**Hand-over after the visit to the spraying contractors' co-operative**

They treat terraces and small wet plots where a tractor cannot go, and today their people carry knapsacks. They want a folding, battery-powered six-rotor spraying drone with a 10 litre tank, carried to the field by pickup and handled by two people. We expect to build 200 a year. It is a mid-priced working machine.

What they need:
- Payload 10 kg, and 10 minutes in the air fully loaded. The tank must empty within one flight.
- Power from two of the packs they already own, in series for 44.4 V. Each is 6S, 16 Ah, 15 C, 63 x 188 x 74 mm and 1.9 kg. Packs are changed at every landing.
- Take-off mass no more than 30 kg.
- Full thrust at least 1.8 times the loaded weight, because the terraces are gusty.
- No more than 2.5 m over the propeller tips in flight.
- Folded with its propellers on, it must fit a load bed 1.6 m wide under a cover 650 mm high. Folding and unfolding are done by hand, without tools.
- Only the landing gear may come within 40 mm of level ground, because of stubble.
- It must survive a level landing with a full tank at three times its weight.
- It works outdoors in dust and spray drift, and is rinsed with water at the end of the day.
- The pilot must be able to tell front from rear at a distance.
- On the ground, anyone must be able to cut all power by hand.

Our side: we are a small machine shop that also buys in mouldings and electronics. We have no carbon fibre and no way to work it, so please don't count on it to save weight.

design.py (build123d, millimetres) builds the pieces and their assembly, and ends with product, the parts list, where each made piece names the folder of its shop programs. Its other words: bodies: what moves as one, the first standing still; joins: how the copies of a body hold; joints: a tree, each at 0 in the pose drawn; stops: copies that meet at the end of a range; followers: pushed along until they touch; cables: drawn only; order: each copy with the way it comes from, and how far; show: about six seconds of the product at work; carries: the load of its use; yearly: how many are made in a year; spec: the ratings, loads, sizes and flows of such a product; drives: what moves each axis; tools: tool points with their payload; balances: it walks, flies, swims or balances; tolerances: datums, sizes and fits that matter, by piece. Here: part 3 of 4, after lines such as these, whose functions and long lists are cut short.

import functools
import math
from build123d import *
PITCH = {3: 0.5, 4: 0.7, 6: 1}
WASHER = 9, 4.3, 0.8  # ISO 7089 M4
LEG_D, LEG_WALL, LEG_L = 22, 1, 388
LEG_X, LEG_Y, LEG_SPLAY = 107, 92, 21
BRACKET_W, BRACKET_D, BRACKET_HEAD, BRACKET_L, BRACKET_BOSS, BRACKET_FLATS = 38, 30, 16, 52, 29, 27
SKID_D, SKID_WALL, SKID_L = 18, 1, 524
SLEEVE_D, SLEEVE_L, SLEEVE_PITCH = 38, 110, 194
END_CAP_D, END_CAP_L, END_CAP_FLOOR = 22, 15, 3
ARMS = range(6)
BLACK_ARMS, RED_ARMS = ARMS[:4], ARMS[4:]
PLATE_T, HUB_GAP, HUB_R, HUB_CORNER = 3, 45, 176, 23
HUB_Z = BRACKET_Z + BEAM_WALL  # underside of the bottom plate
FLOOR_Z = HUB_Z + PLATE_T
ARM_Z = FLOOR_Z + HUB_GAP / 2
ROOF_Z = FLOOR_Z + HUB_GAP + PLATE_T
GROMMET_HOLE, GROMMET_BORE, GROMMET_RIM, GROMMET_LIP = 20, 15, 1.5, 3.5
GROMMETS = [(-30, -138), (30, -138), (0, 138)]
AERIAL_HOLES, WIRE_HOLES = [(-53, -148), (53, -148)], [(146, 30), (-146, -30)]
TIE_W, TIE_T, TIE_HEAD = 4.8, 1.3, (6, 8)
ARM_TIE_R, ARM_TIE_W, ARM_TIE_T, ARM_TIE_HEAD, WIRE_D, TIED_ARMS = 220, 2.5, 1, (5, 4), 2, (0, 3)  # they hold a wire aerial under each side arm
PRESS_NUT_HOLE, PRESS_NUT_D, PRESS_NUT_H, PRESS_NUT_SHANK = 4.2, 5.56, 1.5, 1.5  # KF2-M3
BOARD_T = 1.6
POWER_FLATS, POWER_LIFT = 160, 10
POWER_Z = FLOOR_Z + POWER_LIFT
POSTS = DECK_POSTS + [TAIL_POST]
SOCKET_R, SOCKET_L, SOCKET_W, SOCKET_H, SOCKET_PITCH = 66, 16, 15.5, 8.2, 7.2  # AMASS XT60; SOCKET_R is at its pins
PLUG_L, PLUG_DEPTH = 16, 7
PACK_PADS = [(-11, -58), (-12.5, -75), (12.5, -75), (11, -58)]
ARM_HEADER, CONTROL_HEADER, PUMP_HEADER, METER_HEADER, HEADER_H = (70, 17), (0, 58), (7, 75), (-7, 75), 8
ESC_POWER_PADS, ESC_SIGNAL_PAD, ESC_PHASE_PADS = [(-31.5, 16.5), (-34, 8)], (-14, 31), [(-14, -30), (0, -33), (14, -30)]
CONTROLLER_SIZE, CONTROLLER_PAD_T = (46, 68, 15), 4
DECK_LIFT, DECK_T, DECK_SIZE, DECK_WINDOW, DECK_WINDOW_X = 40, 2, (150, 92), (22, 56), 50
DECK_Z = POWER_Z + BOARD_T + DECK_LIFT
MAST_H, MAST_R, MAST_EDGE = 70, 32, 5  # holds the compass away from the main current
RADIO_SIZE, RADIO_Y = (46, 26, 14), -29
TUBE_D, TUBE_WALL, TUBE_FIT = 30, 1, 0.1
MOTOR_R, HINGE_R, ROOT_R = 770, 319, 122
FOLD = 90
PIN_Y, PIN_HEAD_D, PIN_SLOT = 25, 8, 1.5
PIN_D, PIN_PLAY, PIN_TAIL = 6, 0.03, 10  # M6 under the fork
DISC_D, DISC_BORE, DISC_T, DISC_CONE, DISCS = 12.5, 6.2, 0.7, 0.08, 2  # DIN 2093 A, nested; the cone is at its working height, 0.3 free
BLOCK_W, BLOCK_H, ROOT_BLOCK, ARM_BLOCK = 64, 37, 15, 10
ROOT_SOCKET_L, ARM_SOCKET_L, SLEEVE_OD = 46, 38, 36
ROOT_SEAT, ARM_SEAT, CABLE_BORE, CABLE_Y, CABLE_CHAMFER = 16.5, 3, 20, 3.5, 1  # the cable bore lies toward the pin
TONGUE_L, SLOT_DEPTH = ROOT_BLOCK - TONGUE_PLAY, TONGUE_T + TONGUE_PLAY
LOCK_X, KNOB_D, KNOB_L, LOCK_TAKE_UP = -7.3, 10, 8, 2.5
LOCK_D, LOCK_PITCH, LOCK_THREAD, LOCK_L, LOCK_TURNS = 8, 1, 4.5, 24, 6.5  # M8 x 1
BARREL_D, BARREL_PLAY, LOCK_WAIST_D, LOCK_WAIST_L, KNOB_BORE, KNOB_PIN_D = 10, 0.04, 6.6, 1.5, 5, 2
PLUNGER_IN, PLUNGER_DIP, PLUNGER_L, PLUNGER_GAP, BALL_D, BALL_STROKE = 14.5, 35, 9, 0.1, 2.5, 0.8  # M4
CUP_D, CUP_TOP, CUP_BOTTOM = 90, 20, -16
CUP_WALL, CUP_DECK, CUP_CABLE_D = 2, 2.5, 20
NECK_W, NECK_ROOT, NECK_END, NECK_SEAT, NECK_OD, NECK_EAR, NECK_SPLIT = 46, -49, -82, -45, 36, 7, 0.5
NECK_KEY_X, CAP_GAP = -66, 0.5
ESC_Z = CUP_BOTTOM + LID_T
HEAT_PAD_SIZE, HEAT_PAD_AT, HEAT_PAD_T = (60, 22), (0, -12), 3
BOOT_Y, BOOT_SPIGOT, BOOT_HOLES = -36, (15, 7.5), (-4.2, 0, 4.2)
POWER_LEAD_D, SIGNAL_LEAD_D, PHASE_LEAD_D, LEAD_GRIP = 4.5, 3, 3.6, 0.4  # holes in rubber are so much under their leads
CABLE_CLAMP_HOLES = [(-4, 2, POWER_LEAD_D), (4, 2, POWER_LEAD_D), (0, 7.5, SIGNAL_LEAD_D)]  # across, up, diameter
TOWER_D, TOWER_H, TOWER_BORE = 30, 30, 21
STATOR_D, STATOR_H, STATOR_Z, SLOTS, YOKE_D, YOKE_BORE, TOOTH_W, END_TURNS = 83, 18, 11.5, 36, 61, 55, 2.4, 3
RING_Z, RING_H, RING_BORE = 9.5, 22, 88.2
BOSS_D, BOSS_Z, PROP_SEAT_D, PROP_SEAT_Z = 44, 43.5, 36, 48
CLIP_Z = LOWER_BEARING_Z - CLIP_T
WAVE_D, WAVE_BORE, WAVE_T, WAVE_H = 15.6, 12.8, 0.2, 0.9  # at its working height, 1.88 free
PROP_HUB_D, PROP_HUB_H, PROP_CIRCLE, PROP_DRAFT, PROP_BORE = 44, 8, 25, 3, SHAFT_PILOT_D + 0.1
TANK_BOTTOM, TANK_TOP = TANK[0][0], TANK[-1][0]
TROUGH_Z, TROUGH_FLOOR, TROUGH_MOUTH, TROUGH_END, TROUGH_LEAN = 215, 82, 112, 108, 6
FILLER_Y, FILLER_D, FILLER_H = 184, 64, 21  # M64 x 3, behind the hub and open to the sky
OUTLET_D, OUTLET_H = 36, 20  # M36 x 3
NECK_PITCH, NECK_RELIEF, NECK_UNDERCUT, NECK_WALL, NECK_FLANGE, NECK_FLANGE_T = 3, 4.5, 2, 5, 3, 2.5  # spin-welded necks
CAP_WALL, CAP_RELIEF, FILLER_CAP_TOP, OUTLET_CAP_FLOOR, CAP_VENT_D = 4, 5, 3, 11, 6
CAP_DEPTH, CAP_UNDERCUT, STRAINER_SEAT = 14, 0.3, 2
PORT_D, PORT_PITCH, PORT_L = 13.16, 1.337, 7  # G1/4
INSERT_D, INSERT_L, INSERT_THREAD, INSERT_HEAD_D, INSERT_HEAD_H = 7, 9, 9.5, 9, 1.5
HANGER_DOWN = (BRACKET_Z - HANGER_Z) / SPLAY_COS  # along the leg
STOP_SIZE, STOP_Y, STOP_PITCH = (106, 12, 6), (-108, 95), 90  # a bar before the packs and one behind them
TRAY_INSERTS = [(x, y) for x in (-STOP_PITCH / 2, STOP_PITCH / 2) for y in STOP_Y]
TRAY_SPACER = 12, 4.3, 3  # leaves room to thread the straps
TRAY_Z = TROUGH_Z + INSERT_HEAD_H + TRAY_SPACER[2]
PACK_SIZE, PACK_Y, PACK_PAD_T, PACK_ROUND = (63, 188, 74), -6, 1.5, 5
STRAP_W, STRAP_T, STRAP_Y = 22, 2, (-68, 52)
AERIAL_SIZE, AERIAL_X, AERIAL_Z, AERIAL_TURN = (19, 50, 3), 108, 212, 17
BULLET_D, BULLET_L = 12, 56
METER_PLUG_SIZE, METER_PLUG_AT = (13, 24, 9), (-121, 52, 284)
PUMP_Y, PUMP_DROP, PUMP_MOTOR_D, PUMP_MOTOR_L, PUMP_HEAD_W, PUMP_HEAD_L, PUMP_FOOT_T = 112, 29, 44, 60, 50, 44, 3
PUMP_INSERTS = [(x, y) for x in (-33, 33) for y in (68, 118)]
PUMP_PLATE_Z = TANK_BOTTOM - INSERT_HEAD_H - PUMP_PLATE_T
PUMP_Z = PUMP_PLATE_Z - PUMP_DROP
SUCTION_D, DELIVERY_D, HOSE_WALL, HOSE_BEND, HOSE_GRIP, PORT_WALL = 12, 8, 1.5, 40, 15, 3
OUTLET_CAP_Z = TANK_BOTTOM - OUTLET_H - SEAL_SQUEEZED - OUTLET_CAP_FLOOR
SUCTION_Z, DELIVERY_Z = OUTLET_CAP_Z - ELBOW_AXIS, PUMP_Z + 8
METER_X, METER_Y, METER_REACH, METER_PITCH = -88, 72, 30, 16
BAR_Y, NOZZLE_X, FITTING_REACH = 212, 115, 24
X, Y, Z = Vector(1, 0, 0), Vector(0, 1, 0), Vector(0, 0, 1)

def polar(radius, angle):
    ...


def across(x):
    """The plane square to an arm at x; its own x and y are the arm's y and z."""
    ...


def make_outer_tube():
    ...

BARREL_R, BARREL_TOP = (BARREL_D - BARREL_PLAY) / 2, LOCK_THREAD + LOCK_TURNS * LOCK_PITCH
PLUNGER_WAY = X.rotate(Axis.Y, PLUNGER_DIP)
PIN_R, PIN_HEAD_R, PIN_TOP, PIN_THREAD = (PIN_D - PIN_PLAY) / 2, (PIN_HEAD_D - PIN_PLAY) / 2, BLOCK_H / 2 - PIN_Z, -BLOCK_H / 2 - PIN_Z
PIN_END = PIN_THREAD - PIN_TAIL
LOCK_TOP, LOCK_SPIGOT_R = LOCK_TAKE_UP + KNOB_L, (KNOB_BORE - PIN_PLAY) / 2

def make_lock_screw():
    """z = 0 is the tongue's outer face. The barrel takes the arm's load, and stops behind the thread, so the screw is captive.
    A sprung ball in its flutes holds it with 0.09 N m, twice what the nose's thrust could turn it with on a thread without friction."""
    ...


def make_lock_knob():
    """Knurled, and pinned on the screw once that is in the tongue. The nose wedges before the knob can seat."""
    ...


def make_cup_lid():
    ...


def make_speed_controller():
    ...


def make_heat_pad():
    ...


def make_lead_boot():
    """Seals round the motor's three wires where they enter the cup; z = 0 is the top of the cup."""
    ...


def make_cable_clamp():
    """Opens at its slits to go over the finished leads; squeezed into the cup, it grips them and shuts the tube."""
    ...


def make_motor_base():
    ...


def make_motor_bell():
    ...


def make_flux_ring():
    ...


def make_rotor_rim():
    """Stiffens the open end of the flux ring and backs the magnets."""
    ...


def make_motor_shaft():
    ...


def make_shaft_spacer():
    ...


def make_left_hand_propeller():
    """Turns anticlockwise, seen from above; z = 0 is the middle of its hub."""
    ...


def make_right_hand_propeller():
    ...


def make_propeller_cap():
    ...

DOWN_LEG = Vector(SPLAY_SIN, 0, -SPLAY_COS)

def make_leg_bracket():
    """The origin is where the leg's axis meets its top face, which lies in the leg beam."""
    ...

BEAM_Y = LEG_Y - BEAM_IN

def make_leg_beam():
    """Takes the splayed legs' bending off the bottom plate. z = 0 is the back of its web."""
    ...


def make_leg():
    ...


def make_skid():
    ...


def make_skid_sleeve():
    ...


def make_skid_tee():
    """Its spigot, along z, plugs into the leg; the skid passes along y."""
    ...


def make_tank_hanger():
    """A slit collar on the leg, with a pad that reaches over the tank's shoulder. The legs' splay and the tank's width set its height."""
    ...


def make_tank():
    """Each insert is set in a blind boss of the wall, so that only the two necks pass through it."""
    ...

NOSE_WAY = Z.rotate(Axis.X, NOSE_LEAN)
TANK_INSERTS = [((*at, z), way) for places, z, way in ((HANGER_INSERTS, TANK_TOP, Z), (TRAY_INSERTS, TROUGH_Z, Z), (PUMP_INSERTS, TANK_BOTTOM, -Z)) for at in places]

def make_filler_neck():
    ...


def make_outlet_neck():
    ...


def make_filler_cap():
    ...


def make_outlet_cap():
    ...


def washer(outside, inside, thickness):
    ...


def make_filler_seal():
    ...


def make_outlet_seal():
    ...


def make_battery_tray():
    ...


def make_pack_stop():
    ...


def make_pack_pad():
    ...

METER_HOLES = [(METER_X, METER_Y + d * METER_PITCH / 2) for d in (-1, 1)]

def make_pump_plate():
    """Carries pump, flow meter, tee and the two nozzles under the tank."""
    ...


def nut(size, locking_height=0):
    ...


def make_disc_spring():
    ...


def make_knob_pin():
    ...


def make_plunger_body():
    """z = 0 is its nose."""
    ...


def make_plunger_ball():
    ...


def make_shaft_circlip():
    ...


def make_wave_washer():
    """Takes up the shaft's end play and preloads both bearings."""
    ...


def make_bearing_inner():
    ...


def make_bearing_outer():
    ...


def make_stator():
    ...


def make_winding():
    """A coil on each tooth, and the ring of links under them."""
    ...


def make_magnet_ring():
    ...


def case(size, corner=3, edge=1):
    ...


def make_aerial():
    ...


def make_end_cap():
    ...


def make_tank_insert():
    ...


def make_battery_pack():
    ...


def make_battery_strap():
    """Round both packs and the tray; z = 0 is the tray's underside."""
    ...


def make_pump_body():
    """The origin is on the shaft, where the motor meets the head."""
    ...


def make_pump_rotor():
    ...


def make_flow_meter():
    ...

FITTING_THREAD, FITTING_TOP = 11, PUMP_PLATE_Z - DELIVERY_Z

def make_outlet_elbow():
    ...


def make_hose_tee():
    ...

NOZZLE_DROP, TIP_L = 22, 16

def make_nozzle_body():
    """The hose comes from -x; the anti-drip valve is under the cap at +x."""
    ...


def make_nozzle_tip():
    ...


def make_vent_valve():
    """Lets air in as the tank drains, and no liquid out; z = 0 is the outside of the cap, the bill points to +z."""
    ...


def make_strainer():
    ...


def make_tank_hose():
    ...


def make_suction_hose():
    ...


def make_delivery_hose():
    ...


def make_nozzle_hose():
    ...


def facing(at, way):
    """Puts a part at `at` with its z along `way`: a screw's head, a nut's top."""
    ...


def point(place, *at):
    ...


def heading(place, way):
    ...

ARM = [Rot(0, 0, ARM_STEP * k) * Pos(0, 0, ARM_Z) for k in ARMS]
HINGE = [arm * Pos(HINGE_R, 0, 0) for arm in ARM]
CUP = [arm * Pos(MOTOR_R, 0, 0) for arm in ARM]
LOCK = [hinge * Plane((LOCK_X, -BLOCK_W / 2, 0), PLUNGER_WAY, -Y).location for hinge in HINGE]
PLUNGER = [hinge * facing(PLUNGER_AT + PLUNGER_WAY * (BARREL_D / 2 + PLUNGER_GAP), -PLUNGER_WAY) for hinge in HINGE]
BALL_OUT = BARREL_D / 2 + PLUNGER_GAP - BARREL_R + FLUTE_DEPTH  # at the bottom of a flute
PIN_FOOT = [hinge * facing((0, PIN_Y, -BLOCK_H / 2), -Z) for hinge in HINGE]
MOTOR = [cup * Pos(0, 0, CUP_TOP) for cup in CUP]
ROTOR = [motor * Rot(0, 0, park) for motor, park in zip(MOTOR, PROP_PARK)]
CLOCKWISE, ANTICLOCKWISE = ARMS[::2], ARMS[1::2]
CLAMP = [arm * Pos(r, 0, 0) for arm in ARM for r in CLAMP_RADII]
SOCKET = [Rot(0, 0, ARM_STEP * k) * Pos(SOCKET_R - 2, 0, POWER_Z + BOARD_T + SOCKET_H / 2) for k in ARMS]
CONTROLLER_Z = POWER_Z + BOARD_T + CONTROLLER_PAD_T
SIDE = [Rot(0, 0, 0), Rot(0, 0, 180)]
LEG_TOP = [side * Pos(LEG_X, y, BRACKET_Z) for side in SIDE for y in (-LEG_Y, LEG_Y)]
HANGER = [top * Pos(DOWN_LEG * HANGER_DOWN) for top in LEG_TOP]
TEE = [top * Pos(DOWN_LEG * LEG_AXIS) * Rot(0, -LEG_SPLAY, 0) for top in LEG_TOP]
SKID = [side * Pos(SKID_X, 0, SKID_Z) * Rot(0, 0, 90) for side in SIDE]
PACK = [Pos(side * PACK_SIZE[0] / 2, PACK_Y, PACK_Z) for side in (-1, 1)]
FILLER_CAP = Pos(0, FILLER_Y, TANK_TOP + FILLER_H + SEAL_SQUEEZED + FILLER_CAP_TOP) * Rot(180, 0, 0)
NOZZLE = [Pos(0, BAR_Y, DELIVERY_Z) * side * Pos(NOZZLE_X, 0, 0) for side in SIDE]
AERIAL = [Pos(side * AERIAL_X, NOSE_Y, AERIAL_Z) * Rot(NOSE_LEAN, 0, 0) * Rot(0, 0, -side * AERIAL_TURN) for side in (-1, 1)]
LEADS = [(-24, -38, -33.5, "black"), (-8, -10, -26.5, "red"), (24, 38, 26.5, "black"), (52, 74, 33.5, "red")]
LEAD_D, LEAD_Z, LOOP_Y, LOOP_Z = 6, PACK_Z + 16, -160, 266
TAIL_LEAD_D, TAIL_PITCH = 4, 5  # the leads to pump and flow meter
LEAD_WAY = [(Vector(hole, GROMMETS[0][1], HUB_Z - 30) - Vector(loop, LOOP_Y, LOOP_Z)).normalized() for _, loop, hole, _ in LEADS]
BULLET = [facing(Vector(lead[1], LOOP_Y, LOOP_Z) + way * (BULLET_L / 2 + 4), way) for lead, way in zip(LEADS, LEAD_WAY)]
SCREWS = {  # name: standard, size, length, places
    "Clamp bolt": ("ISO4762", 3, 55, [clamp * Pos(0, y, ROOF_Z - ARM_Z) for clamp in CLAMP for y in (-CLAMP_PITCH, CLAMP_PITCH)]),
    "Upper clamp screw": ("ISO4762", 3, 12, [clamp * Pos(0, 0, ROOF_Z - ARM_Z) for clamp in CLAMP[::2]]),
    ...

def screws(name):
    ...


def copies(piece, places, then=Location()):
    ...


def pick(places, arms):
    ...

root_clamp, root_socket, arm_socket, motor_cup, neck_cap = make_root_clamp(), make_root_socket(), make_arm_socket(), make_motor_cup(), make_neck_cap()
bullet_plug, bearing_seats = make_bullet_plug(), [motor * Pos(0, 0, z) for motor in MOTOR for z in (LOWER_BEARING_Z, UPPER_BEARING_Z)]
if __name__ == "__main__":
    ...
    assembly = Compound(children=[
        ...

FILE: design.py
        *copies(make_disc_spring(), [foot * Pos(0, 0, n * DISC_T) for foot in PIN_FOOT for n in range(DISCS)]),  # Disc spring
        *copies(nut(PIN_D, 7), PIN_FOOT, Pos(0, 0, DISCS * DISC_T + DISC_CONE)),  # Hinge nut
        *copies(make_lock_screw(), LOCK),  # Lock screw
        *copies(make_lock_knob(), LOCK, Pos(0, 0, LOCK_TAKE_UP)),  # Lock knob
        *copies(make_knob_pin(), LOCK, Pos(0, 0, LOCK_TOP - KNOB_L / 2)),  # Knob pin
        *copies(make_plunger_body(), PLUNGER),  # Plunger body
        *copies(make_plunger_ball(), PLUNGER, Pos(0, 0, BALL_OUT - BALL_D / 2)),  # Plunger ball
        *copies(make_outer_tube(), HINGE, Pos(ARM_SEAT, 0, 0)),  # Outer tube
        *copies(motor_cup, pick(CUP, BLACK_ARMS)),  # Motor cup
        *copies(motor_cup, pick(CUP, RED_ARMS)),  # Red motor cup
        *copies(neck_cap, pick(CUP, BLACK_ARMS)),  # Neck cap
        *copies(neck_cap, pick(CUP, RED_ARMS)),  # Red neck cap
        *copies(make_speed_controller(), CUP, Pos(0, 0, ESC_Z)),  # Speed controller
        *copies(make_heat_pad(), CUP, Pos(*HEAT_PAD_AT, ESC_Z - HEAT_PAD_T)),  # Thermal pad
        *copies(make_cup_lid(), CUP, Pos(0, 0, CUP_BOTTOM)),  # Cup lid
        *copies(make_cable_clamp(), CUP, across(NECK_ROOT).location),  # Cable clamp
        *copies(make_lead_boot(), MOTOR),  # Lead boot
        *copies(make_motor_base(), MOTOR),  # Motor base
        *copies(make_bearing_outer(), bearing_seats),  # Bearing outer ring
        *copies(make_bearing_inner(), bearing_seats),  # Bearing inner ring
        *copies(make_stator(), MOTOR, Pos(0, 0, STATOR_Z)),  # Stator
        *copies(make_winding(), MOTOR, Pos(0, 0, STATOR_Z)),  # Stator winding
        *copies(make_magnet_ring(), ROTOR, Pos(0, 0, STATOR_Z)),  # Rotor magnets
        *copies(make_flux_ring(), ROTOR, Pos(0, 0, RING_Z)),  # Flux ring
        *copies(make_rotor_rim(), ROTOR, Pos(0, 0, RING_Z)),  # Rotor rim
        *copies(make_motor_bell(), ROTOR),  # Motor bell
        *copies(make_motor_shaft(), ROTOR),  # Motor shaft
        *copies(make_shaft_spacer(), ROTOR, Pos(0, 0, TOWER_H + WAVE_H)),  # Shaft spacer
        *copies(make_wave_washer(), ROTOR, Pos(0, 0, TOWER_H)),  # Wave washer
        *copies(make_shaft_circlip(), ROTOR, Pos(0, 0, CLIP_Z)),  # Shaft circlip
        *copies(make_right_hand_propeller(), pick(ROTOR, CLOCKWISE), Pos(0, 0, PROP_SEAT_Z + PROP_HUB_H / 2)),  # Propeller CW
        *copies(make_left_hand_propeller(), pick(ROTOR, ANTICLOCKWISE), Pos(0, 0, PROP_SEAT_Z + PROP_HUB_H / 2)),  # Propeller CCW
        *copies(make_propeller_cap(), ROTOR, Pos(0, 0, PROP_SEAT_Z + PROP_HUB_H)),  # Propeller cap
        *copies(make_leg_beam(), SIDE, Pos(0, BEAM_Y, HUB_Z) * Rot(0, 180, 0)),  # Leg beam
        *copies(make_leg_bracket(), LEG_TOP),  # Leg bracket
        *copies(make_leg(), LEG_TOP, Pos(DOWN_LEG * BRACKET_HEAD) * Rot(0, 90 - LEG_SPLAY, 0)),  # Leg
        *copies(make_tank_hanger(), HANGER),  # Tank hanger
        *copies(make_skid_tee(), TEE),  # Skid tee
        *copies(make_skid(), SKID, Pos(-SKID_L / 2, 0, 0)),  # Skid
        *copies(make_skid_sleeve(), [skid * Pos(n * SLEEVE_PITCH - SLEEVE_L / 2, 0, 0) for skid in SKID for n in (-1, 0, 1)]),  # Skid sleeve
        *copies(make_end_cap(), [skid * facing(way * (SKID_L / 2 + END_CAP_FLOOR - END_CAP_L), way) for skid in SKID for way in (-X, X)]),  # Skid end cap
        Pos(0, 0, 0) * make_tank(),  # Tank-1
        *copies(make_tank_insert(), [facing(at, way) for at, way in TANK_INSERTS]),  # Tank insert
        Pos(0, FILLER_Y, TANK_TOP) * make_filler_neck(),  # Filler neck-1
        facing((0, 0, TANK_BOTTOM), -Z) * make_outlet_neck(),  # Outlet neck-1
        FILLER_CAP * make_filler_cap(),  # Filler cap-1
        FILLER_CAP * Pos(0, 0, FILLER_CAP_TOP) * make_filler_seal(),  # Filler seal-1
        FILLER_CAP * make_vent_valve(),  # Vent valve-1
        Pos(0, 0, OUTLET_CAP_Z) * make_outlet_cap(),  # Outlet cap-1
        Pos(0, 0, OUTLET_CAP_Z + OUTLET_CAP_FLOOR) * make_outlet_seal(),  # Outlet seal-1
        Pos(0, 0, OUTLET_CAP_Z + OUTLET_CAP_FLOOR - STRAINER_SEAT) * make_strainer(),  # Strainer-1
        Pos(0, 0, OUTLET_CAP_Z) * make_outlet_elbow(),  # Outlet elbow-1
        Pos(0, 0, PUMP_PLATE_Z) * make_pump_plate(),  # Pump plate-1
        Pos(0, PUMP_Y, PUMP_Z) * make_pump_body(),  # Pump body-1
        Pos(0, PUMP_Y, PUMP_Z) * make_pump_rotor(),  # Pump rotor-1
        Pos(METER_X, METER_Y, SUCTION_Z) * make_flow_meter(),  # Flow meter-1
        Pos(0, BAR_Y, DELIVERY_Z) * make_hose_tee(),  # Hose tee-1
        *copies(make_nozzle_body(), NOZZLE),  # Nozzle body
        *copies(make_nozzle_tip(), NOZZLE, Pos(0, 0, -NOZZLE_DROP)),  # Nozzle tip
        Pos(0, 0, SUCTION_Z) * make_tank_hose(),  # Tank hose-1
        Pos(0, 0, SUCTION_Z) * make_suction_hose(),  # Suction hose-1
        Pos(0, 0, DELIVERY_Z) * make_delivery_hose(),  # Delivery hose-1
        *copies(make_nozzle_hose(), [Pos(0, BAR_Y, DELIVERY_Z) * side for side in SIDE]),  # Nozzle hose
        *copies(washer(*TRAY_SPACER), [Pos(x, y, TROUGH_Z + INSERT_HEAD_H) for x, y in TRAY_INSERTS]),  # Tray spacer
        Pos(0, 0, TRAY_Z) * make_battery_tray(),  # Battery tray-1
        *copies(make_pack_stop(), [Pos(0, y, TRAY_Z + PLATE_T) for y in STOP_Y]),  # Pack stop
        *copies(washer(*WASHER), SCREWS["Tray screw"][3] + SCREWS["Pump screw"][3], Pos(0, 0, -WASHER[2])),  # Washer
        Pos(0, PACK_Y, TRAY_Z + PLATE_T) * make_pack_pad(),  # Pack pad-1
        *copies(make_battery_pack(), PACK),  # Battery pack
        *copies(make_battery_strap(), [Pos(0, y, TRAY_Z) for y in STRAP_Y]),  # Battery strap
        *copies(bullet_plug, BULLET[::2]),  # Black bullet plug
        *copies(bullet_plug, BULLET[1::2]),  # Red bullet plug
        *copies(make_aerial(), AERIAL),  # Aerial
        Pos(*METER_PLUG_AT) * case(METER_PLUG_SIZE),  # Meter plug-1
        *copies(nut(3), [place * facing((0, 0, HUB_Z - ROOF_Z), -Z) for place in SCREWS["Clamp bolt"][3]]),  # Clamp nut
        *copies(nut(4, 5), [place * facing((0, 0, -grip), -Z) for name, grip in (("Leg bolt", BRACKET_FLATS), ("Tee bolt", LEG_D)) for place in SCREWS[name][3]]),  # Leg nut
        *screws("Clamp bolt"),  # Clamp bolt
        *screws("Upper clamp screw"),  # Upper clamp screw
        *screws("Lower clamp screw"),  # Lower clamp screw
        *screws("Outer clamp screw"),  # Outer clamp screw
        *screws("Upper spacer screw"),  # Upper spacer screw
        *screws("Lower spacer screw"),  # Lower spacer screw
        *screws("Deck screw"),  # Deck screw
        *screws("Mast screw"),  # Mast screw
        *screws("Board screw"),  # Board screw
        *screws("Dome screw"),  # Dome screw
        *screws("Root pinch screw"),  # Root pinch screw
        *screws("Arm pinch screw"),  # Arm pinch screw
        *screws("Root key screw"),  # Root key screw
        *screws("Grease screw"),  # Grease screw
        *screws("Arm key screw"),  # Arm key screw

        *screws("Cup key screw"),  # Cup key screw
        *screws("Neck screw"),  # Neck screw
        *screws("Lid screw"),  # Lid screw
        *screws("Motor screw, thread lock"),  # Motor screw, thread lock
        *screws("Propeller screw"),  # Propeller screw
        *screws("Bracket screw"),  # Bracket screw
        *screws("Leg bolt"),  # Leg bolt
        *screws("Tee bolt"),  # Tee bolt
        *screws("Skid set screw"),  # Skid set screw
        *screws("Hanger pinch screw"),  # Hanger pinch screw
        *screws("Tank screw"),  # Tank screw
        *screws("Tray screw"),  # Tray screw
        *screws("Pump screw"),  # Pump screw
        *screws("Fitting screw"),  # Fitting screw
    ])


# ---------------------------------------------------------------- the product

def one(name, k):
    """The copy of a piece on arm k; the two front arms have red fittings."""
    if name in ("Root socket", "Arm socket", "Motor cup", "Neck cap") and k in RED_ARMS:
        return f"Red {name.lower()}-{k - RED_ARMS[0] + 1}"
    if name == "Propeller":
        return f"Propeller {'CW' if k in CLOCKWISE else 'CCW'}-{k // 2 + 1}"
    return f"{name}-{k + 1}"


def some(name, count, k=0):
    """The k-th set of `count` copies."""
    return [f"{name}-{count * k + n + 1}" for n in range(count)]


def every(name):
    return some(name, len(SCREWS[name][3]))


def made(folder, material, finish, **more):
    return {"folder": folder, "material": material, "finish": finish, **more}


def bought(name, material, finish, grams, **more):
    return {"bought": name, "material": material, "finish": finish, "grams": grams, **more}


def thread(male, d, start, end, pitch=None):
    return {"male": male, "d": d, "pitch": pitch or PITCH[d], "from": list(start), "to": list(end)}


ALLOY, STAINLESS, PIN_STEEL = "aluminium 6061-T6", "stainless steel 303", "alloy steel 42CrMo4"
LAMINATE = "phenolic laminate"
TUBING = "aluminium 7075-T6"
COMPOSITE = "PA6-GF30"
BLACK, RED, GOLD, CARBON, GREY = "#2c2d2f anodised", "#cf3a36 anodised", "#dcb63e anodised", "#55595d plastic", "#4c4f54 paint"
TONGUE_THREAD = [thread(False, LOCK_D, (LOCK_X, -BLOCK_W / 2, 0), (LOCK_X, LOCK_THREAD - BLOCK_W / 2, 0), LOCK_PITCH)]
PUMP = "diaphragm pump 12 V 3.5 L/min 45 W, brushless motor with speed input and soft start, with bypass"
SPRAY_NOZZLE = "flat-fan nozzle 110-015 with anti-drip valve, 8 mm push-in"  # the two give 1.4 L/min at 4 bar, and empty the tank in one flight
BALL_PLUNGER = "ball plunger M4 x 9, slot, stainless, high spring load, 12 to 22 N"
WOUND_STATOR = "wound outrunner stator 8318, 36 slots, 120 KV, 44.4 V 3000 W, sensorless"

PIECES = {
    "Bottom plate": made("bottom_plate", LAMINATE, CARBON),
    "Top plate": made("top_plate", LAMINATE, "#70777b plastic"),
    "Side wall": made("side_wall", LAMINATE, "#333336 plastic"),
    "Front wall": made("front_wall", LAMINATE, "#333336 plastic"),
    "Root clamp": made("root_clamp", ALLOY, BLACK),
    "Dome": made("dome", "ASA", "#e8444c plastic"),
    "Dome gasket": made("dome_gasket", "foam", "black rubber"),
    "Power board": made("power_board", "FR4", "black plastic"),
    "Damping pad": made("damping_pad", "foam", "grey rubber"),
    "Avionics deck": made("avionics_deck", LAMINATE, CARBON),
    "Compass plate": made("compass_plate", LAMINATE, CARBON),
    "Inner tube": made("inner_tube", TUBING, GREY),
    "Outer tube": made("outer_tube", TUBING, GREY),
    "Root socket": made("root_socket", ALLOY, BLACK),
    "Red root socket": made("root_socket", ALLOY, RED),
    "Arm socket": made("arm_socket", ALLOY, BLACK, threads=TONGUE_THREAD),
    "Red arm socket": made("arm_socket", ALLOY, RED, threads=TONGUE_THREAD),
    "Hinge pin": made("hinge_pin", PIN_STEEL, "nickel", threads=[thread(True, PIN_D, (0, 0, PIN_END), (0, 0, PIN_THREAD))]),
    "Lock screw": made("lock_screw", PIN_STEEL, "nickel", threads=[thread(True, LOCK_D, (0, 0, LOCK_TAKE_UP), (0, 0, LOCK_WAIST_L - BARREL_TOP), LOCK_PITCH)]),
    "Lock knob": made("lock_knob", ALLOY, "aluminium"),
    "Motor cup": made("motor_cup", ALLOY, BLACK),
    "Red motor cup": made("motor_cup", ALLOY, RED),
    "Neck cap": made("neck_cap", ALLOY, BLACK),
    "Red neck cap": made("neck_cap", ALLOY, RED),
    "Speed controller": made("speed_controller", "FR4", "green plastic"),
    "Thermal pad": made("heat_pad", "silicone", "#8fa8c8 rubber"),
    "Cup lid": made("cup_lid", ALLOY, BLACK),
    "Lead boot": made("lead_boot", "rubber EPDM", "#5c5e58 rubber"),
    "Cable clamp": made("cable_clamp", "rubber EPDM", "black rubber"),
    "Motor base": made("motor_base", ALLOY, BLACK),
    "Flux ring": made("flux_ring", "mild steel S235", "#1e1c1b paint"),
    "Rotor rim": made("rotor_rim", ALLOY, GOLD),
    "Motor bell": made("motor_bell", ALLOY, GOLD),
    "Motor shaft": made("motor_shaft", STAINLESS, "stainless steel"),
    "Shaft spacer": made("shaft_spacer", STAINLESS, "stainless steel"),
    "Propeller CW": made("right_hand_propeller", COMPOSITE, "#87939a plastic"),
    "Propeller CCW": made("left_hand_propeller", COMPOSITE, "#87939a plastic"),
    "Propeller cap": made("propeller_cap", ALLOY, "#5a6066 anodised"),
    "Leg beam": made("leg_beam", ALLOY, BLACK),
    "Leg bracket": made("leg_bracket", ALLOY, BLACK),
    "Leg": made("leg", TUBING, "#2c2d2f paint"),
    "Tank hanger": made("tank_hanger", ALLOY, BLACK),
    "Skid tee": made("skid_tee", ALLOY, BLACK),
    "Skid": made("skid", ALLOY, "aluminium"),
    "Skid sleeve": made("skid_sleeve", "foam", "#4a4e50 rubber"),
    "Tank": made("tank", "HDPE", "#f0f2f0 plastic"),
    "Filler neck": made("filler_neck", "HDPE", "#f0f2f0 plastic", threads=[thread(True, FILLER_D, (0, 0, FILLER_H), (0, 0, NECK_FLANGE_T + NECK_RELIEF), NECK_PITCH)]),
    "Outlet neck": made("outlet_neck", "HDPE", "#f0f2f0 plastic", threads=[thread(True, OUTLET_D, (0, 0, OUTLET_H), (0, 0, NECK_FLANGE_T + NECK_RELIEF), NECK_PITCH)]),
    "Filler cap": made("filler_cap", "PP", "#f0f2f0 plastic", threads=[thread(False, FILLER_D, (0, 0, FILLER_CAP_TOP + CAP_DEPTH), (0, 0, FILLER_CAP_TOP + CAP_RELIEF), NECK_PITCH)]),
    "Outlet cap": made("outlet_cap", "PP", "#f0f2f0 plastic", threads=[thread(False, OUTLET_D, (0, 0, OUTLET_CAP_FLOOR + CAP_DEPTH), (0, 0, OUTLET_CAP_FLOOR + CAP_RELIEF), NECK_PITCH)]),
    "Filler seal": made("filler_seal", "foam", "black rubber"),
    "Outlet seal": made("outlet_seal", "foam", "black rubber"),
    "Pump plate": made("pump_plate", ALLOY, "aluminium"),
    "Battery tray": made("battery_tray", LAMINATE, "#dfe4ee plastic"),
    "Pack stop": made("pack_stop", "acetal (POM)", "white plastic"),
    "Pack pad": made("pack_pad", "foam", "black rubber"),
    "Hub spacer": bought("aluminium standoff M3 x 45, tapped at both ends, hexagon 5.5", "aluminium", "aluminium", 2.8,
                         threads=[thread(False, 3, (0, 0, 0), (0, 0, 10)), thread(False, 3, (0, 0, HUB_GAP), (0, 0, HUB_GAP - 10))]),
    "Board standoff": bought("aluminium standoff M3 x 10, tapped through, hexagon 5.5", "aluminium", "aluminium", 0.6, threads=[thread(False, 3, (0, 0, 0), (0, 0, POWER_LIFT))]),
    "Deck standoff": bought("aluminium standoff M3 x 40 with a 6 mm stud, hexagon 5.5", "aluminium", "aluminium", 2.8,
                            threads=[thread(True, 3, (0, 0, 0), (0, 0, -6)), thread(False, 3, (0, 0, DECK_LIFT), (0, 0, DECK_LIFT - 10))]),
    "Mast standoff": bought("aluminium standoff M3 x 70, tapped at both ends, hexagon 5.5", "aluminium", "aluminium", 4.6,
                            threads=[thread(False, 3, (0, 0, 0), (0, 0, 10)), thread(False, 3, (0, 0, MAST_H), (0, 0, MAST_H - 10))]),
    "Tray spacer": bought("aluminium spacer 12 x 4.3, 3 long", "aluminium", "aluminium", 0.8),
    "Washer": {"bought": "ISO7089 M4", "material": "stainless steel 304", "finish": "stainless steel"},
    "Grommet": bought("EPDM grommet, bore 15, groove 20 x 3", "rubber EPDM", "black rubber", 2, flexible=True),
    "Aerial grommet": bought("EPDM grommet, bore 5, groove 8 x 3", "rubber EPDM", "black rubber", 0.4, flexible=True),
    "Pack lead tie": bought("cable tie 4.8 x 200, nylon, 220 N", "PA6", "black plastic", 0.5, flexible=True),
    "Tail lead tie": bought("cable tie 4.8 x 200, nylon, 220 N", "PA6", "black plastic", 0.5, flexible=True),
    "Arm tie": bought("cable tie 2.5 x 150, nylon, 80 N", "PA6", "black plastic", 0.4, flexible=True),
    "Press nut": bought("broaching nut KF2-M3 for laminate, knurled shank, hole 4.2", "steel", "zinc steel", 0.3,
                        threads=[thread(False, 3, (0, 0, PRESS_NUT_H), (0, 0, -PRESS_NUT_SHANK))]),
    "Arm power socket": bought("XT60 board socket, right-angled, 60 A", "PA6", "#f0b820 plastic", 4),
    "Arm power plug": bought("XT60 cable plug, 60 A", "PA6", "#f0b820 plastic", 4),
    "Flight controller": bought("flight controller 5 V 3 W with gyros, accelerometers and barometer", "aluminium", "#3a3c40 paint", 87),
    "Satellite receiver": bought("GNSS receiver with compass, 5 V 0.5 W", "ABS", "white plastic", 40),
    "Radio receiver": bought("2.4 GHz radio receiver, 5 V 0.5 W, with telemetry, four aerial leads", "ABS", "black plastic", 17),
    "Status lamp": bought("LED status lamp 5 V 1 W", "PC", "#d8d6d2 plastic", 13),
    "Aerial": bought("2.4 GHz flat aerial with coaxial lead, on LSE acrylic tape for polyethylene", "ABS", "#333533 plastic", 4),
    "Hinge bush": bought("flanged plain bush 6 x 8 x 6, flange 12 x 1, wrapped bronze", "phosphor bronze", "bronze", 1.7),
    "Disc spring": bought("disc spring DIN 2093 A, 12.5 x 6.2 x 0.7, 660 N, stainless", "stainless spring steel", "stainless steel", 0.51, flexible=True),
    "Hinge nut": {"bought": "ISO7040 M6", "material": "stainless steel 304", "finish": "stainless steel"},
    "Plunger body": bought(BALL_PLUNGER, STAINLESS, "stainless steel", 0.67, threads=[thread(True, 4, (0, 0, -PLUNGER_L), (0, 0, 0))]),
    "Plunger ball": bought(BALL_PLUNGER, "hardened steel", "stainless steel", 0.064),
    "Knob pin": bought("slotted spring pin ISO 8752 2 x 10, heavy duty, stainless", "stainless spring steel", "stainless steel", 0.146, flexible=True),
    "Bearing outer ring": {"bought": "BEARING 6901"},
    "Bearing inner ring": {"bought": "BEARING 6901"},
    "Stator": bought(WOUND_STATOR, "electrical steel", "#3f6b4f paint", 215),
    "Stator winding": bought(WOUND_STATOR, "copper", "copper", 125),
    "Rotor magnets": bought("rotor magnet set for outrunner motor 8318, 40 poles, neodymium 150 C", "NdFeB", "nickel", 70),
    "Shaft circlip": bought("shaft circlip DIN 471 12 x 1, groove 11.5 x 1.1", "stainless spring steel", "stainless steel", 0.5, flexible=True),
    "Wave washer": bought("wave spring washer for bearing 625, 15.6 x 12.8 x 0.2, 20 N", "spring steel", "bright steel", 0.098, flexible=True),
    "Skid end cap": bought("soft cap over tube dia. 18", "rubber EPDM", "black rubber", 3),
    "Tank insert": bought("heat-set insert M4 for polyethylene, knurled and barbed, blind, flanged, stainless", "stainless steel 316", "stainless steel", 2.5,
                          threads=[thread(False, 4, (0, 0, INSERT_HEAD_H), (0, 0, INSERT_HEAD_H - INSERT_THREAD))]),
    "Vent valve": bought("duckbill vent valve, snaps into a 6 mm hole in a 3 mm wall", "rubber FKM", "black rubber", 0.4),
    "Strainer": bought("suction strainer 22 x 28 with flange, 50 mesh", "PP", "blue plastic", 3),
    "Outlet elbow": bought("water elbow fitting G1/4 for 12 mm hose, swivelling, push-in, with O-ring", "POM", "black plastic", 24, threads=[thread(True, PORT_D, (0, 0, 0), (0, 0, PORT_L), PORT_PITCH)]),
    "Pump body": bought(PUMP, "PA6-GF30", "black plastic", 290),
    "Pump rotor": bought(PUMP, "steel", "steel", 100),
    "Flow meter": bought("turbine flow meter 5 V, 0.3 to 6 L/min, 12 mm push-in", "POM", "white plastic", 40,
                         threads=[thread(False, 4, (0, y - METER_Y, PUMP_PLATE_Z - SUCTION_Z), (0, y - METER_Y, PUMP_PLATE_Z - SUCTION_Z - FITTING_THREAD)) for _, y in METER_HOLES]),
    "Hose tee": bought("push-in tee, 8 mm tube, with mounting boss, 10 bar", "PBT", "black plastic", 16, threads=[thread(False, 4, (0, 0, FITTING_TOP), (0, 0, FITTING_TOP - FITTING_THREAD))]),
    "Nozzle body": bought(SPRAY_NOZZLE, "POM", "black plastic", 24, threads=[thread(False, 4, (0, 0, FITTING_TOP), (0, 0, FITTING_TOP - FITTING_THREAD))]),
    "Nozzle tip": bought(SPRAY_NOZZLE, "POM", "#1e9e5a plastic", 5),
    "Tank hose": bought("polyurethane hose 12 x 9, 115 long", "TPU", "#e6e2c8 plastic", 7, flexible=True),
    "Suction hose": bought("polyurethane hose 12 x 9, 100 long", "TPU", "#e6e2c8 plastic", 6, flexible=True),
    "Delivery hose": bought("polyurethane hose 8 x 5, 44 long", "TPU", "#e6e2c8 plastic", 2, flexible=True),
    "Nozzle hose": bought("polyurethane hose 8 x 5, 97 long", "TPU", "#e6e2c8 plastic", 4, flexible=True),
    "Battery pack": bought("lithium polymer battery pack 6S 22.2 V 16 Ah 15 C, with protection and thermistor", "lithium polymer", "#2e302e plastic", 1900),
    "Battery strap": bought("hook-and-loop strap 22 x 500", "fabric", "#55585c plastic", 12),
    # The left pack's two leads end in pins and the right pack's in sockets, so that no lead goes into the other pack's plug
    "Black bullet plug": bought("anti-spark bullet plug and socket, 8 mm, 250 A", "PA6", "black plastic", 17),
    "Red bullet plug": bought("bullet plug and socket, 8 mm, 250 A", "PA6", "#e8505a plastic", 17),
    "Meter plug": bought("sealed in-line plug and socket, 3 poles, keyed, 3 A", "PA6", "#c8485a plastic", 3),
    "Clamp nut": {"bought": "ISO4032 M3", "material": "stainless steel 304", "finish": "stainless steel"},
    "Leg nut": {"bought": "ISO10511 M4", "material": "stainless steel 304", "finish": "stainless steel"},
    **{name: {"bought": f"{standard} M{size}x{length} A2", "finish": "#2a2a2c stainless steel"} for name, (standard, size, length, _) in SCREWS.items()},
}

BODIES, JOINTS, STOPS, FOLLOWERS, DRIVES, JOINS = {"hub": ["Bottom plate-1"]}, [], [], [], [], []
for k in ARMS:
    arm, rotor, lock, fold, detent = (f"{name} {k + 1}" for name in ("arm", "rotor", "lock", "fold", "detent"))
    following = (k + 1) % len(ARMS) + 1
    BODIES[arm] = [one(name, k) for name in ("Arm socket", "Outer tube", "Arm key screw", "Cup key screw", "Motor cup", "Neck cap", "Speed controller", "Thermal pad", "Cup lid", "Lead boot", "Cable clamp",
                                             "Motor base", "Stator", "Stator winding", "Hinge pin", "Hinge nut", "Plunger body")]
    BODIES[arm] += some("Disc spring", DISCS, k) + some("Arm pinch screw", 2, k) + some("Neck screw", 4, k) + some("Lid screw", 4, k) + some("Motor screw, thread lock", 4, k) + some("Bearing outer ring", 2, k)
    BODIES[rotor] = [one(name, k) for name in ("Motor bell", "Flux ring", "Rotor rim", "Rotor magnets", "Motor shaft", "Shaft spacer", "Wave washer", "Shaft circlip", "Propeller", "Propeller cap")]
    BODIES[rotor] += some("Propeller screw", 4, k) + some("Bearing inner ring", 2, k)
    BODIES[lock], BODIES[detent] = [one(name, k) for name in ("Lock screw", "Lock knob", "Knob pin")], [one("Plunger ball", k)]
    JOINTS += [
        # The arms fold in two passes, each half way first. The lock holds an arm open, and the hinge's friction holds it anywhere else.
        {"name": fold, "type": "hinge", "on": "hub", "moves": arm, "at": point(HINGE[k], 0, PIN_Y, 0), "axis": [0, 0, 1], "range": [0, FOLD],
         "after": {lock: 360 * LOCK_TURNS, f"lock {following}": 360 * LOCK_TURNS, f"fold {following}": FOLD / 2}, "holds_by": [some("Hinge bush", 2, k)[0], one("Arm socket", k)]},
        {"name": lock, "type": "screw", "on": arm, "moves": lock, "at": point(HINGE[k], LOCK_X, -BLOCK_W / 2, 0), "axis": heading(HINGE[k], -Y), "pitch": LOCK_PITCH,
         "range": [0, 360 * LOCK_TURNS], "holds_by": [one("Plunger ball", k), one("Lock screw", k)]},
        {"name": detent, "type": "slide", "on": arm, "moves": detent, "at": point(PLUNGER[k], 0, 0, 0), "axis": heading(PLUNGER[k], -Z), "range": [round(BALL_OUT - BALL_STROKE, 2), round(BALL_OUT, 2)]},
        {"name": rotor, "type": "hinge", "on": arm, "moves": rotor, "at": point(MOTOR[k], 0, 0, STATOR_Z), "axis": [0, 0, -1 if k in CLOCKWISE else 1]}]
    STOPS += [{"joint": fold, "at": end, "between": [one("Arm socket", k), one("Root socket", k)]} for end in (0, FOLD)]
    STOPS += [{"joint": lock, "at": end, "between": [one("Lock screw", k), one(socket, k)]} for end, socket in ((0, "Root socket"), (360 * LOCK_TURNS, "Arm socket"))]
    FOLLOWERS.append({"joint": detent, "between": [one("Plunger ball", k), one("Lock screw", k)], "toward": -1})
    DRIVES.append({"joint": rotor, "by": [one("Stator", k), one("Rotor magnets", k)], "rated": 1.8, "peak": 3.8, "speed": 4700 * 6})
    JOINS += [[one(a, k), one(b, k), how] for a, b, how in (
        ("Inner tube", "Root socket", "clamp"), ("Outer tube", "Arm socket", "clamp"), ("Outer tube", "Motor cup", "clamp"), ("Outer tube", "Neck cap", "clamp"),
        ("Stator", "Motor base", "glue"), ("Flux ring", "Motor bell", "glue"), ("Rotor rim", "Flux ring", "glue"), ("Rotor magnets", "Flux ring", "glue"),
        ("Motor shaft", "Motor bell", "press"), ("Lead boot", "Motor cup", "glue"), ("Knob pin", "Lock knob", "press"), ("Knob pin", "Lock screw", "press"))]
    JOINS += [[bush, one("Root socket", k), "press"] for bush in some("Hinge bush", 2, k)]
    JOINS.append([one("Arm power plug", k), one("Arm power socket", k), "press"])  # pushed in by hand and held by its sprung contacts
    JOINS += [[one("Inner tube", k), clamp, "clamp"] for clamp in some("Root clamp", 2, k) + some("Root clamp", 2, k + len(ARMS))]
    JOINS += [[ring, one("Motor base", k), "press"] for ring in some("Bearing outer ring", 2, k)]
    JOINS += [[ring, one("Motor shaft", k), "press"] for ring in some("Bearing inner ring", 2, k)]  # a push fit, clamped between circlip and wave washer
    JOINS += [[one("Arm power socket", k), "Power board-1", "solder"], [one("Press nut", k), "Top plate-1", "press"]]
BODIES["pump rotor"], BODIES["filler cap"] = ["Pump rotor-1"], ["Filler cap-1", "Filler seal-1", "Vent valve-1"]
JOINTS.append({"name": "filler cap", "type": "screw", "on": "hub", "moves": "filler cap", "at": [0, FILLER_Y, TANK_TOP + FILLER_H], "axis": [0, 0, 1], "pitch": NECK_PITCH,
               "range": [0, 360 * math.ceil(CAP_DEPTH / NECK_PITCH)], "comes_out": True, "holds_by": ["Filler seal-1", "Filler neck-1"]})
JOINTS.append({"name": "pump", "type": "hinge", "on": "hub", "moves": "pump rotor", "at": [0, PUMP_Y, PUMP_Z], "axis": [0, 1, 0]})
DRIVES.append({"joint": "pump", "by": ["Pump body-1", "Pump rotor-1"], "rated": 0.1, "peak": 0.25, "speed": 3000 * 6})
JOINS += [[one("Tank hanger", n), one("Leg", n), "clamp"] for n in range(len(LEG_TOP))]
JOINS += [[soft, one("Skid", n), "press"] for n in range(len(SKID)) for soft in some("Skid sleeve", 3, n) + some("Skid end cap", 2, n)]
JOINS += [[insert, "Tank-1", "press"] for insert in some("Tank insert", len(TANK_INSERTS))] + [[neck, "Tank-1", "weld"] for neck in ("Filler neck-1", "Outlet neck-1")]
JOINS += [[panel, "Bottom plate-1", "glue"] for panel in some("Side wall", 5) + ["Front wall-1"]]
JOINS += [[tie, one("Inner tube", k), "tie"] for tie, k in zip(some("Arm tie", 2), TIED_ARMS)]
# These are stuck on with double-sided tape, and peel off again
JOINS += [[a, b, "glue"] for a, b in (("Damping pad-1", "Power board-1"), ("Flight controller-1", "Damping pad-1"), ("Satellite receiver-1", "Compass plate-1"), ("Radio receiver-1", "Avionics deck-1"),
                                      ("Status lamp-1", "Front wall-1"), ("Pack pad-1", "Battery tray-1"), ("Aerial-1", "Tank-1"), ("Aerial-2", "Tank-1"))]
JOINS += [[f"{end} seal-1", f"{end} cap-1", "press"] for end in ("Filler", "Outlet")]  # sprung into the undercut behind the thread
# The collets of the push-in fittings grip the hoses, and let them go
JOINS += [[a, b, "press"] for a, b in (("Tank hose-1", "Outlet elbow-1"), ("Tank hose-1", "Flow meter-1"), ("Suction hose-1", "Flow meter-1"), ("Suction hose-1", "Pump body-1"),
                                       ("Delivery hose-1", "Pump body-1"), ("Delivery hose-1", "Hose tee-1"), ("Nozzle hose-1", "Hose tee-1"), ("Nozzle hose-2", "Hose tee-1"),
                                       ("Nozzle hose-1", "Nozzle body-1"), ("Nozzle hose-2", "Nozzle body-2"))]
JOINS.append(["Vent valve-1", "Filler cap-1", "snap"])
JOINS += [[strap, held, "tie"] for strap in some("Battery strap", 2) for held in some("Battery pack", 2) + ["Battery tray-1"]]  # drawn tight and closed by hook and loop


def put(names, way=None, travel=60, place=Location()):
    names = [names] if isinstance(names, str) else names
    return {"put": names, "from": heading(place, way), "travel": travel} if way else {"put": names}


def group(name, *steps):
    return {"group": name, "steps": list(steps)}


def arm_steps(k):
    on = lambda name, way=None, travel=60, count=0: put(name + f" {k + 1}" if name[0] == "@" else some(name, count, k) if count else one(name, k), way, travel, ARM[k])
    bearings = list(zip(some("Bearing outer ring", 2, k), some("Bearing inner ring", 2, k)))
    bushes = some("Hinge bush", 2, k)
    return [
        group(f"bell {k + 1}", on("Motor bell"), on("Motor shaft", Z), on("Shaft spacer", -Z), on("Wave washer", -Z), on("Flux ring", -Z), on("Rotor magnets", -Z), on("Rotor rim", -Z)),
        # A tubular anvil in the empty lower seat backs the upper bearing's inner ring and guides the shaft. The lower bearing goes in last, pushed on both rings, with the base held by its four threads.
        group(f"motor {k + 1}", on("Motor base"), put(list(bearings[1]), Z), put([one("Stator", k), one("Stator winding", k)], Z), on("@bell", Z), put(list(bearings[0]), -Z), on("Shaft circlip", -Z)),
        group(f"pod {k + 1}", on("Motor cup"), on("Lead boot", Z), on("@motor", Z), on("Motor screw, thread lock", -Z, count=4), on("Cable clamp", -X)),
        group(f"stub {k + 1}", on("Root socket"), put(bushes[0], -Z, 15), put(bushes[1], Z, 15), on("Grease screw", Z), on("Inner tube", -X), on("Root key screw", Z), on("Root pinch screw", -Y, count=2)),
        group(f"wing {k + 1}", on("Arm socket"), on("Lock screw", Y, 80), on("Lock knob", -Y), on("Knob pin", -PLUNGER_WAY, 15), on("Outer tube", X), on("Arm key screw", -Y), on("Arm pinch screw", -Y, count=2),
              on("@pod", X), on("Cup key screw", -Z), on("Neck cap", Z), on("Neck screw", Z, count=4),
              on("Speed controller", -Z), on("Thermal pad", -Z), on("Cup lid", -Z), on("Lid screw", -Z, count=4),  # once the arm's and the motor's leads are on the board
              {**on("@stub"), "path": [heading(ARM[k], Y * math.ceil(LOCK_L - SLOT_DEPTH)), heading(ARM[k], -X * ROOT_SOCKET_L)]},
              on("Hinge pin", Z), *[put(disc, -Z, 15) for disc in some("Disc spring", DISCS, k)], on("Hinge nut", -Z, 15), put([one("Plunger body", k), one("Plunger ball", k)], PLUNGER_WAY, 25, ARM[k])),
        on("Arm power plug", X, 20), on("@wing", Z)]  # the plug hangs on the arm's leads, and goes in once the arm lies in its clamps


def leg_bolts(name, n, first_nut):
    return [step for j, end in enumerate((-Y, Y)) for step in (put(f"{name}-{2 * n + j + 1}", end, 45, SIDE[n]), put(f"Leg nut-{first_nut + 2 * n + j + 1}", -end, 15, SIDE[n]))]


def gear(n):
    side = SIDE[n]
    (rear_sleeve, middle_sleeve, front_sleeve), tees, caps = some("Skid sleeve", 3, n), some("Skid tee", 2, n), some("Skid end cap", 2, n)
    return group(f"gear {n + 1}", put(one("Skid", n)), put(middle_sleeve, Y, 330, side), put(tees[0], -Y, 200, side), put(tees[1], Y, 200, side), put(some("Skid set screw", 2, n), DOWN_LEG, 15, side),
                 put(rear_sleeve, -Y, 140, side), put(front_sleeve, Y, 140, side), put(caps[0], -Y, 20, side), put(caps[1], Y, 20, side), put(some("Leg", 2, n), -DOWN_LEG, 40, side), *leg_bolts("Tee bolt", n, len(LEG_TOP)))


INSERTS, LEG_TRAVEL = some("Tank insert", len(TANK_INSERTS)), round(HANGER_DOWN) + 20
ORDER = [
    put("Bottom plate-1"), put(some("Grommet", len(GROMMETS)) + some("Aerial grommet", len(AERIAL_HOLES + WIRE_HOLES)), Z, 15),
    put(some("Root clamp", len(CLAMP), 1), Z), put(every("Lower clamp screw") + some("Outer clamp screw", len(ARMS), 1), -Z),
    put(some("Hub spacer", 4) + some("Board standoff", len(POSTS)), Z), put(every("Lower spacer screw"), -Z), put(some("Leg beam", 2), -Z), put(some("Leg bracket", 4), -Z), put(every("Bracket screw"), Z),
    put(some("Side wall", 5) + ["Front wall-1"], Z), put("Status lamp-1", -Y),
    group("board", put("Power board-1"), put(some("Arm power socket", 6), Z), put("Damping pad-1", Z), put("Flight controller-1", Z)), put("@board", Z), put(some("Deck standoff", 4) + every("Board screw"), Z),
    *[step for k in ARMS for step in arm_steps(k)],
    group("roof", put("Top plate-1"), put(some("Press nut", 6), -Z), put(some("Root clamp", len(CLAMP)), -Z), put(every("Upper clamp screw") + some("Outer clamp screw", len(ARMS)), Z)), put("@roof", Z),
    put(every("Upper spacer screw"), Z), put(every("Clamp bolt"), Z), put(some("Clamp nut", 2 * len(CLAMP)), -Z, 10),
    group("spray bar", put("Pump plate-1"), put("Flow meter-1", -Z), put(every("Fitting screw")[:len(METER_HOLES)], Z), put("Hose tee-1", -Z), put(every("Fitting screw")[-1], Z), put("Delivery hose-1", -Y),
          *[put(names, X, 30, side) for n, side in enumerate(SIDE) for names in (one("Nozzle hose", n), [one("Nozzle body", n), one("Nozzle tip", n)])], put(every("Fitting screw")[len(METER_HOLES):-1], Z)),
    group("outlet", put("Outlet cap-1"), put("Strainer-1", Z), put("Outlet seal-1", Z), put("Outlet elbow-1", -Z)),
    group("filler", put("Filler cap-1"), put("Filler seal-1", -Z), put("Vent valve-1", Z, 15)), gear(0), gear(1),
    group("tank", put("Tank-1"), put(INSERTS[:-len(PUMP_INSERTS)], Z), put(INSERTS[-len(PUMP_INSERTS):], -Z), put("Filler neck-1", Z), put("Outlet neck-1", -Z),
          put("@outlet", -Z), put("@filler", Z), put("@spray bar", -Z), {"put": ["Pump body-1", "Pump rotor-1"], "path": [[0, -HOSE_GRIP - 2, 0], [0, 0, -80]]}, put(some("Washer", 4, 1), -Z), put(every("Pump screw"), -Z),
          {"put": ["Tank hose-1", "Suction hose-1"], "in_place": "threaded"},  # bent by hand and pushed into their fittings
          put(some("Tray spacer", 4), Z), put("Battery tray-1", Z), put(some("Pack stop", 2), Z), put(some("Washer", 4), Z), put(every("Tray screw"), Z), put("Pack pad-1", Z), put(some("Aerial", 2), NOSE_WAY),
          put(some("Tank hanger", 4), Z), put(every("Tank screw"), Z), put("@gear 1", DOWN_LEG, LEG_TRAVEL)),
    put("@tank", DOWN_LEG, 45), *leg_bolts("Leg bolt", 0, 0), put("@gear 2", DOWN_LEG, LEG_TRAVEL, SIDE[1]), *leg_bolts("Leg bolt", 1, 0),
    *[put(some("Hanger pinch screw", 2, n), -Y, 20, side) for n, side in enumerate(SIDE)], put("Meter plug-1", -X),
    {"put": some("Pack lead tie", 2) + ["Tail lead tie-1"] + some("Arm tie", 2), "in_place": "tied"},  # those in the hub through the top plate's opening, once the leads are in
    group("deck", put("Avionics deck-1"), put("Radio receiver-1", Z), put(some("Mast standoff", 3), Z), put(some("Mast screw", 3, 1), -Z), put("Compass plate-1", Z), put(some("Mast screw", 3), Z), put("Satellite receiver-1", Z)),
    put("@deck", Z), put(every("Deck screw"), Z), put("Dome gasket-1", Z, 120), put("Dome-1", Z, 120), put(every("Dome screw"), Z),
    *[{"put": [pack], "path": [[0, 0, 2 * STOP_SIZE[2]], [0, -300, 0]]} for pack in some("Battery pack", 2)], {"put": some("Battery strap", 2), "in_place": "tied"},
    put([one("Propeller", k) for k in ARMS], Z), put(some("Propeller cap", 6), Z), put(every("Propeller screw"), Z),  # each propeller is balanced on a mandrel first, to 10 g mm
    put(some("Black bullet plug", 2) + some("Red bullet plug", 2), -Y)]  # power goes on last


LEAD_COLOURS = {"red": "#e8505a", "black": "#26282a"}


def cable(d, colour, *through):
    """through: (body, place, point, direction), the last two as seen from that place."""
    return {"d": d, "finish": f"{LEAD_COLOURS.get(colour, colour)} plastic", "through": [[body, point(place, *at), heading(place, Vector(way).normalized())] for body, place, at, way in through]}


def hub_cable(d, colour, *through):
    return cable(d, colour, *[("hub", Location(), at, way) for at, way in through])


POWER_TOP, ESC_TOP = POWER_Z + BOARD_T, ESC_Z + BOARD_T
TWIST_R, TWIST_TURNS = 9, 4
TWIST_PITCH = (MOTOR_R + NECK_KEY_X - HINGE_R - ARM_SOCKET_L) / TWIST_TURNS


def twist(start, quarters):
    """An arm's leads lie in a loose twist in the outer tube, which pays out the 30 mm that the fold takes; a braided sleeve stiffens them across the fold"""
    y, z = polar(TWIST_R, start + 90 * quarters)
    return (ARM_SOCKET_L + TWIST_PITCH * quarters / 4, y, z), (TWIST_PITCH / (2 * math.pi), -z, y)


SERVICE_LOOPS = [  # the pad of each motor lead, and its loop, which lets the board hang out of the cup
    (0, ((-5, -24, 6), Y), ((-7, -14, 6), (-0.2, 1, 0)), ((-18, -5, 5), -X), ((-28, -15, 4), -Y), ((-20, -25, 1), (1, -0.8, -0.4))),
    (2, ((0, -24, 6), Y), ((0, -12, 6), Y), ((16, 4, 6), X), ((32, -11, 5), -Y), ((21, -23, 2), (-1, -0.8, -0.3))),
    (1, ((4.5, -24, 6), Y), ((5, -12, 6), Y), ((16, -1, 5), X), ((26, -11, 3), -Y), ((9, -25, 0), (-1, -0.7, -0.2)))]


def arm_cables(k):
    arm, (*power_holes, signal_hole) = f"arm {k + 1}", CABLE_CLAMP_HOLES
    run = lambda y, z: [("hub", ARM[k], (ROOT_R + 20, y, z), X), ("hub", HINGE[k], (-ROOT_SOCKET_L, y + CABLE_Y, z), X), (arm, HINGE[k], (ARM_SOCKET_L / 2, y + CABLE_Y, z), X),
                        *[(arm, HINGE[k], *twist(math.degrees(math.atan2(z, y)), n)) for n in range(1, 4 * TWIST_TURNS)], (arm, CUP[k], (NECK_KEY_X, y, z), X), (arm, CUP[k], (NECK_SEAT, y, z), X)]
    power = [cable(d, colour, ("hub", SOCKET[k], (SOCKET_L + PLUG_L, math.copysign(SOCKET_PITCH / 2, y), 0), X), *run(y, z), (arm, CUP[k], (*pad, ESC_TOP), (-0.3, 0.6, -0.7)))
             for (y, z, d), colour, pad in zip(power_holes[::-1], ("red", "black"), ESC_POWER_PADS)]
    signal = cable(SIGNAL_LEAD_D, "white", ("hub", ARM[k], (*ARM_HEADER, POWER_TOP + HEADER_H - ARM_Z), Z), ("hub", ARM[k], (ROOT_R - 25, 8, 9), (1, -0.3, 0)), *run(*signal_hole[:2]),
                   (arm, CUP[k], (-32, 8, 12), (1, 1.3, 0.1)), (arm, CUP[k], (-21, 23, 12.5), (1, 1.2, 0)), (arm, CUP[k], (*ESC_SIGNAL_PAD, ESC_TOP + HEADER_H), -Z))
    phases = [cable(PHASE_LEAD_D, colour, (arm, MOTOR[k], (x, BOOT_Y, STATOR_Z - END_TURNS), -Z), (arm, MOTOR[k], (x, BOOT_Y, -CUP_DECK), -Z),
                    *[(arm, CUP[k], at, way) for at, way in loop], (arm, CUP[k], (*ESC_PHASE_PADS[pad], ESC_TOP), -Z))
              for x, colour, (pad, *loop) in zip(BOOT_HOLES, ("blue", "black", "red"), SERVICE_LOOPS)]
    return [*power, signal, *phases]


def pack_cables(n):
    (start, loop, hole, colour), pad, way, grommet_y = LEADS[n], PACK_PADS[n], LEAD_WAY[n], GROMMETS[0][1]
    return [hub_cable(LEAD_D, colour, ((start, PACK_Y - PACK_SIZE[1] / 2, LEAD_Z), -Y), (((start + loop) / 2, LOOP_Y + 28, LEAD_Z), (loop - start, -45, 0)), (point(BULLET[n], 0, 0, -BULLET_L / 2), way)),
            hub_cable(LEAD_D, colour, (point(BULLET[n], 0, 0, BULLET_L / 2), way), ((hole, grommet_y, HUB_Z - 8), Z), ((hole, grommet_y, FLOOR_Z + GROMMET_LIP + TIE_W + 1), Z),
                      (((hole + pad[0]) / 2, (grommet_y + pad[1]) / 2, POWER_TOP + (pad[1] - grommet_y) / 3), (pad[0] - hole, pad[1] - grommet_y, 0)), ((*pad, POWER_TOP), -Z))]


def aerial_cables(n, side):
    """Thick where it runs in its spiral wrap, between hub and tank."""
    hole = AERIAL_HOLES[n]
    top, foot = ((*hole, HUB_Z - 4), -Z), ((side * 127, -108, 308), (side * 0.4, 0, -1))
    return [hub_cable(3, "black", ((side * 8, RADIO_Y - RADIO_SIZE[1] / 2, DECK_Z + 9), -Y), ((side * 22, -72, ROOF_Z - 6), (side * 0.3, -1, -0.7)), ((side * 40, -126, ARM_Z + 17), (side * 0.4, -1, -0.2)), ((*hole, FLOOR_Z + 12), -Z), top),
            hub_cable(8, "black", top, ((side * 92, -126, 358), (side * 0.7, 0.3, -0.9)), foot),
            hub_cable(3, "black", foot, ((side * 132, -134, 267), (0, -1, -0.6)), (point(AERIAL[n], 0, AERIAL_SIZE[1] / 2, 2), heading(AERIAL[n], -Y)))]


def wire_aerial(n, side):
    """From the radio through the bottom plate, and out along a side arm."""
    hole, under = WIRE_HOLES[n], ARM_Z - (TUBE_D + WIRE_D) / 2
    return hub_cable(WIRE_D, "black", ((side * RADIO_SIZE[0] / 2, RADIO_Y, DECK_Z + 12), side * X), ((side * 70, hole[1], DECK_Z + 8), side * X), ((side * 88, hole[1], ARM_Z + 14), (side, 0, -1.2)), ((side * 128, hole[1], ARM_Z + 2), (side, 0, -0.1)),
                     ((*hole, FLOOR_Z + 4), -Z), ((*hole, HUB_Z - 2), -Z), ((side * 172, hole[1] * 0.7, HUB_Z - 5), (side, -side * 0.5, 0.3)), ((side * (ARM_TIE_R - 4), 0, under), side * X), ((side * (ARM_TIE_R + 30), 0, under), side * X))


def tail_cable(side, header, end):
    """From the board through the rear grommet, and out to one side, clear of the filler."""
    x, y = side * TAIL_PITCH / 2, GROMMETS[2][1]
    return hub_cable(TAIL_LEAD_D, "black", ((*header, POWER_TOP + HEADER_H), Z), (((x + header[0]) / 2, (y + header[1]) / 2, POWER_TOP + 26), Y), ((x, y, FLOOR_Z + GROMMET_LIP + TIE_W + 1), -Z), ((x, y, HUB_Z - 8), -Z),
                     ((side * 70, 128, 335), (side, -0.2, -0.8)), *end)


METER_PLUG_ENDS = [(point(Pos(*METER_PLUG_AT), 0, end * METER_PLUG_SIZE[1] / 2, METER_PLUG_SIZE[2] / 2), -Y) for end in (1, -1)]
CONTROLLER_END, PORT_Z = CONTROLLER_SIZE[1] / 2 - 3, CONTROLLER_Z + 7.5
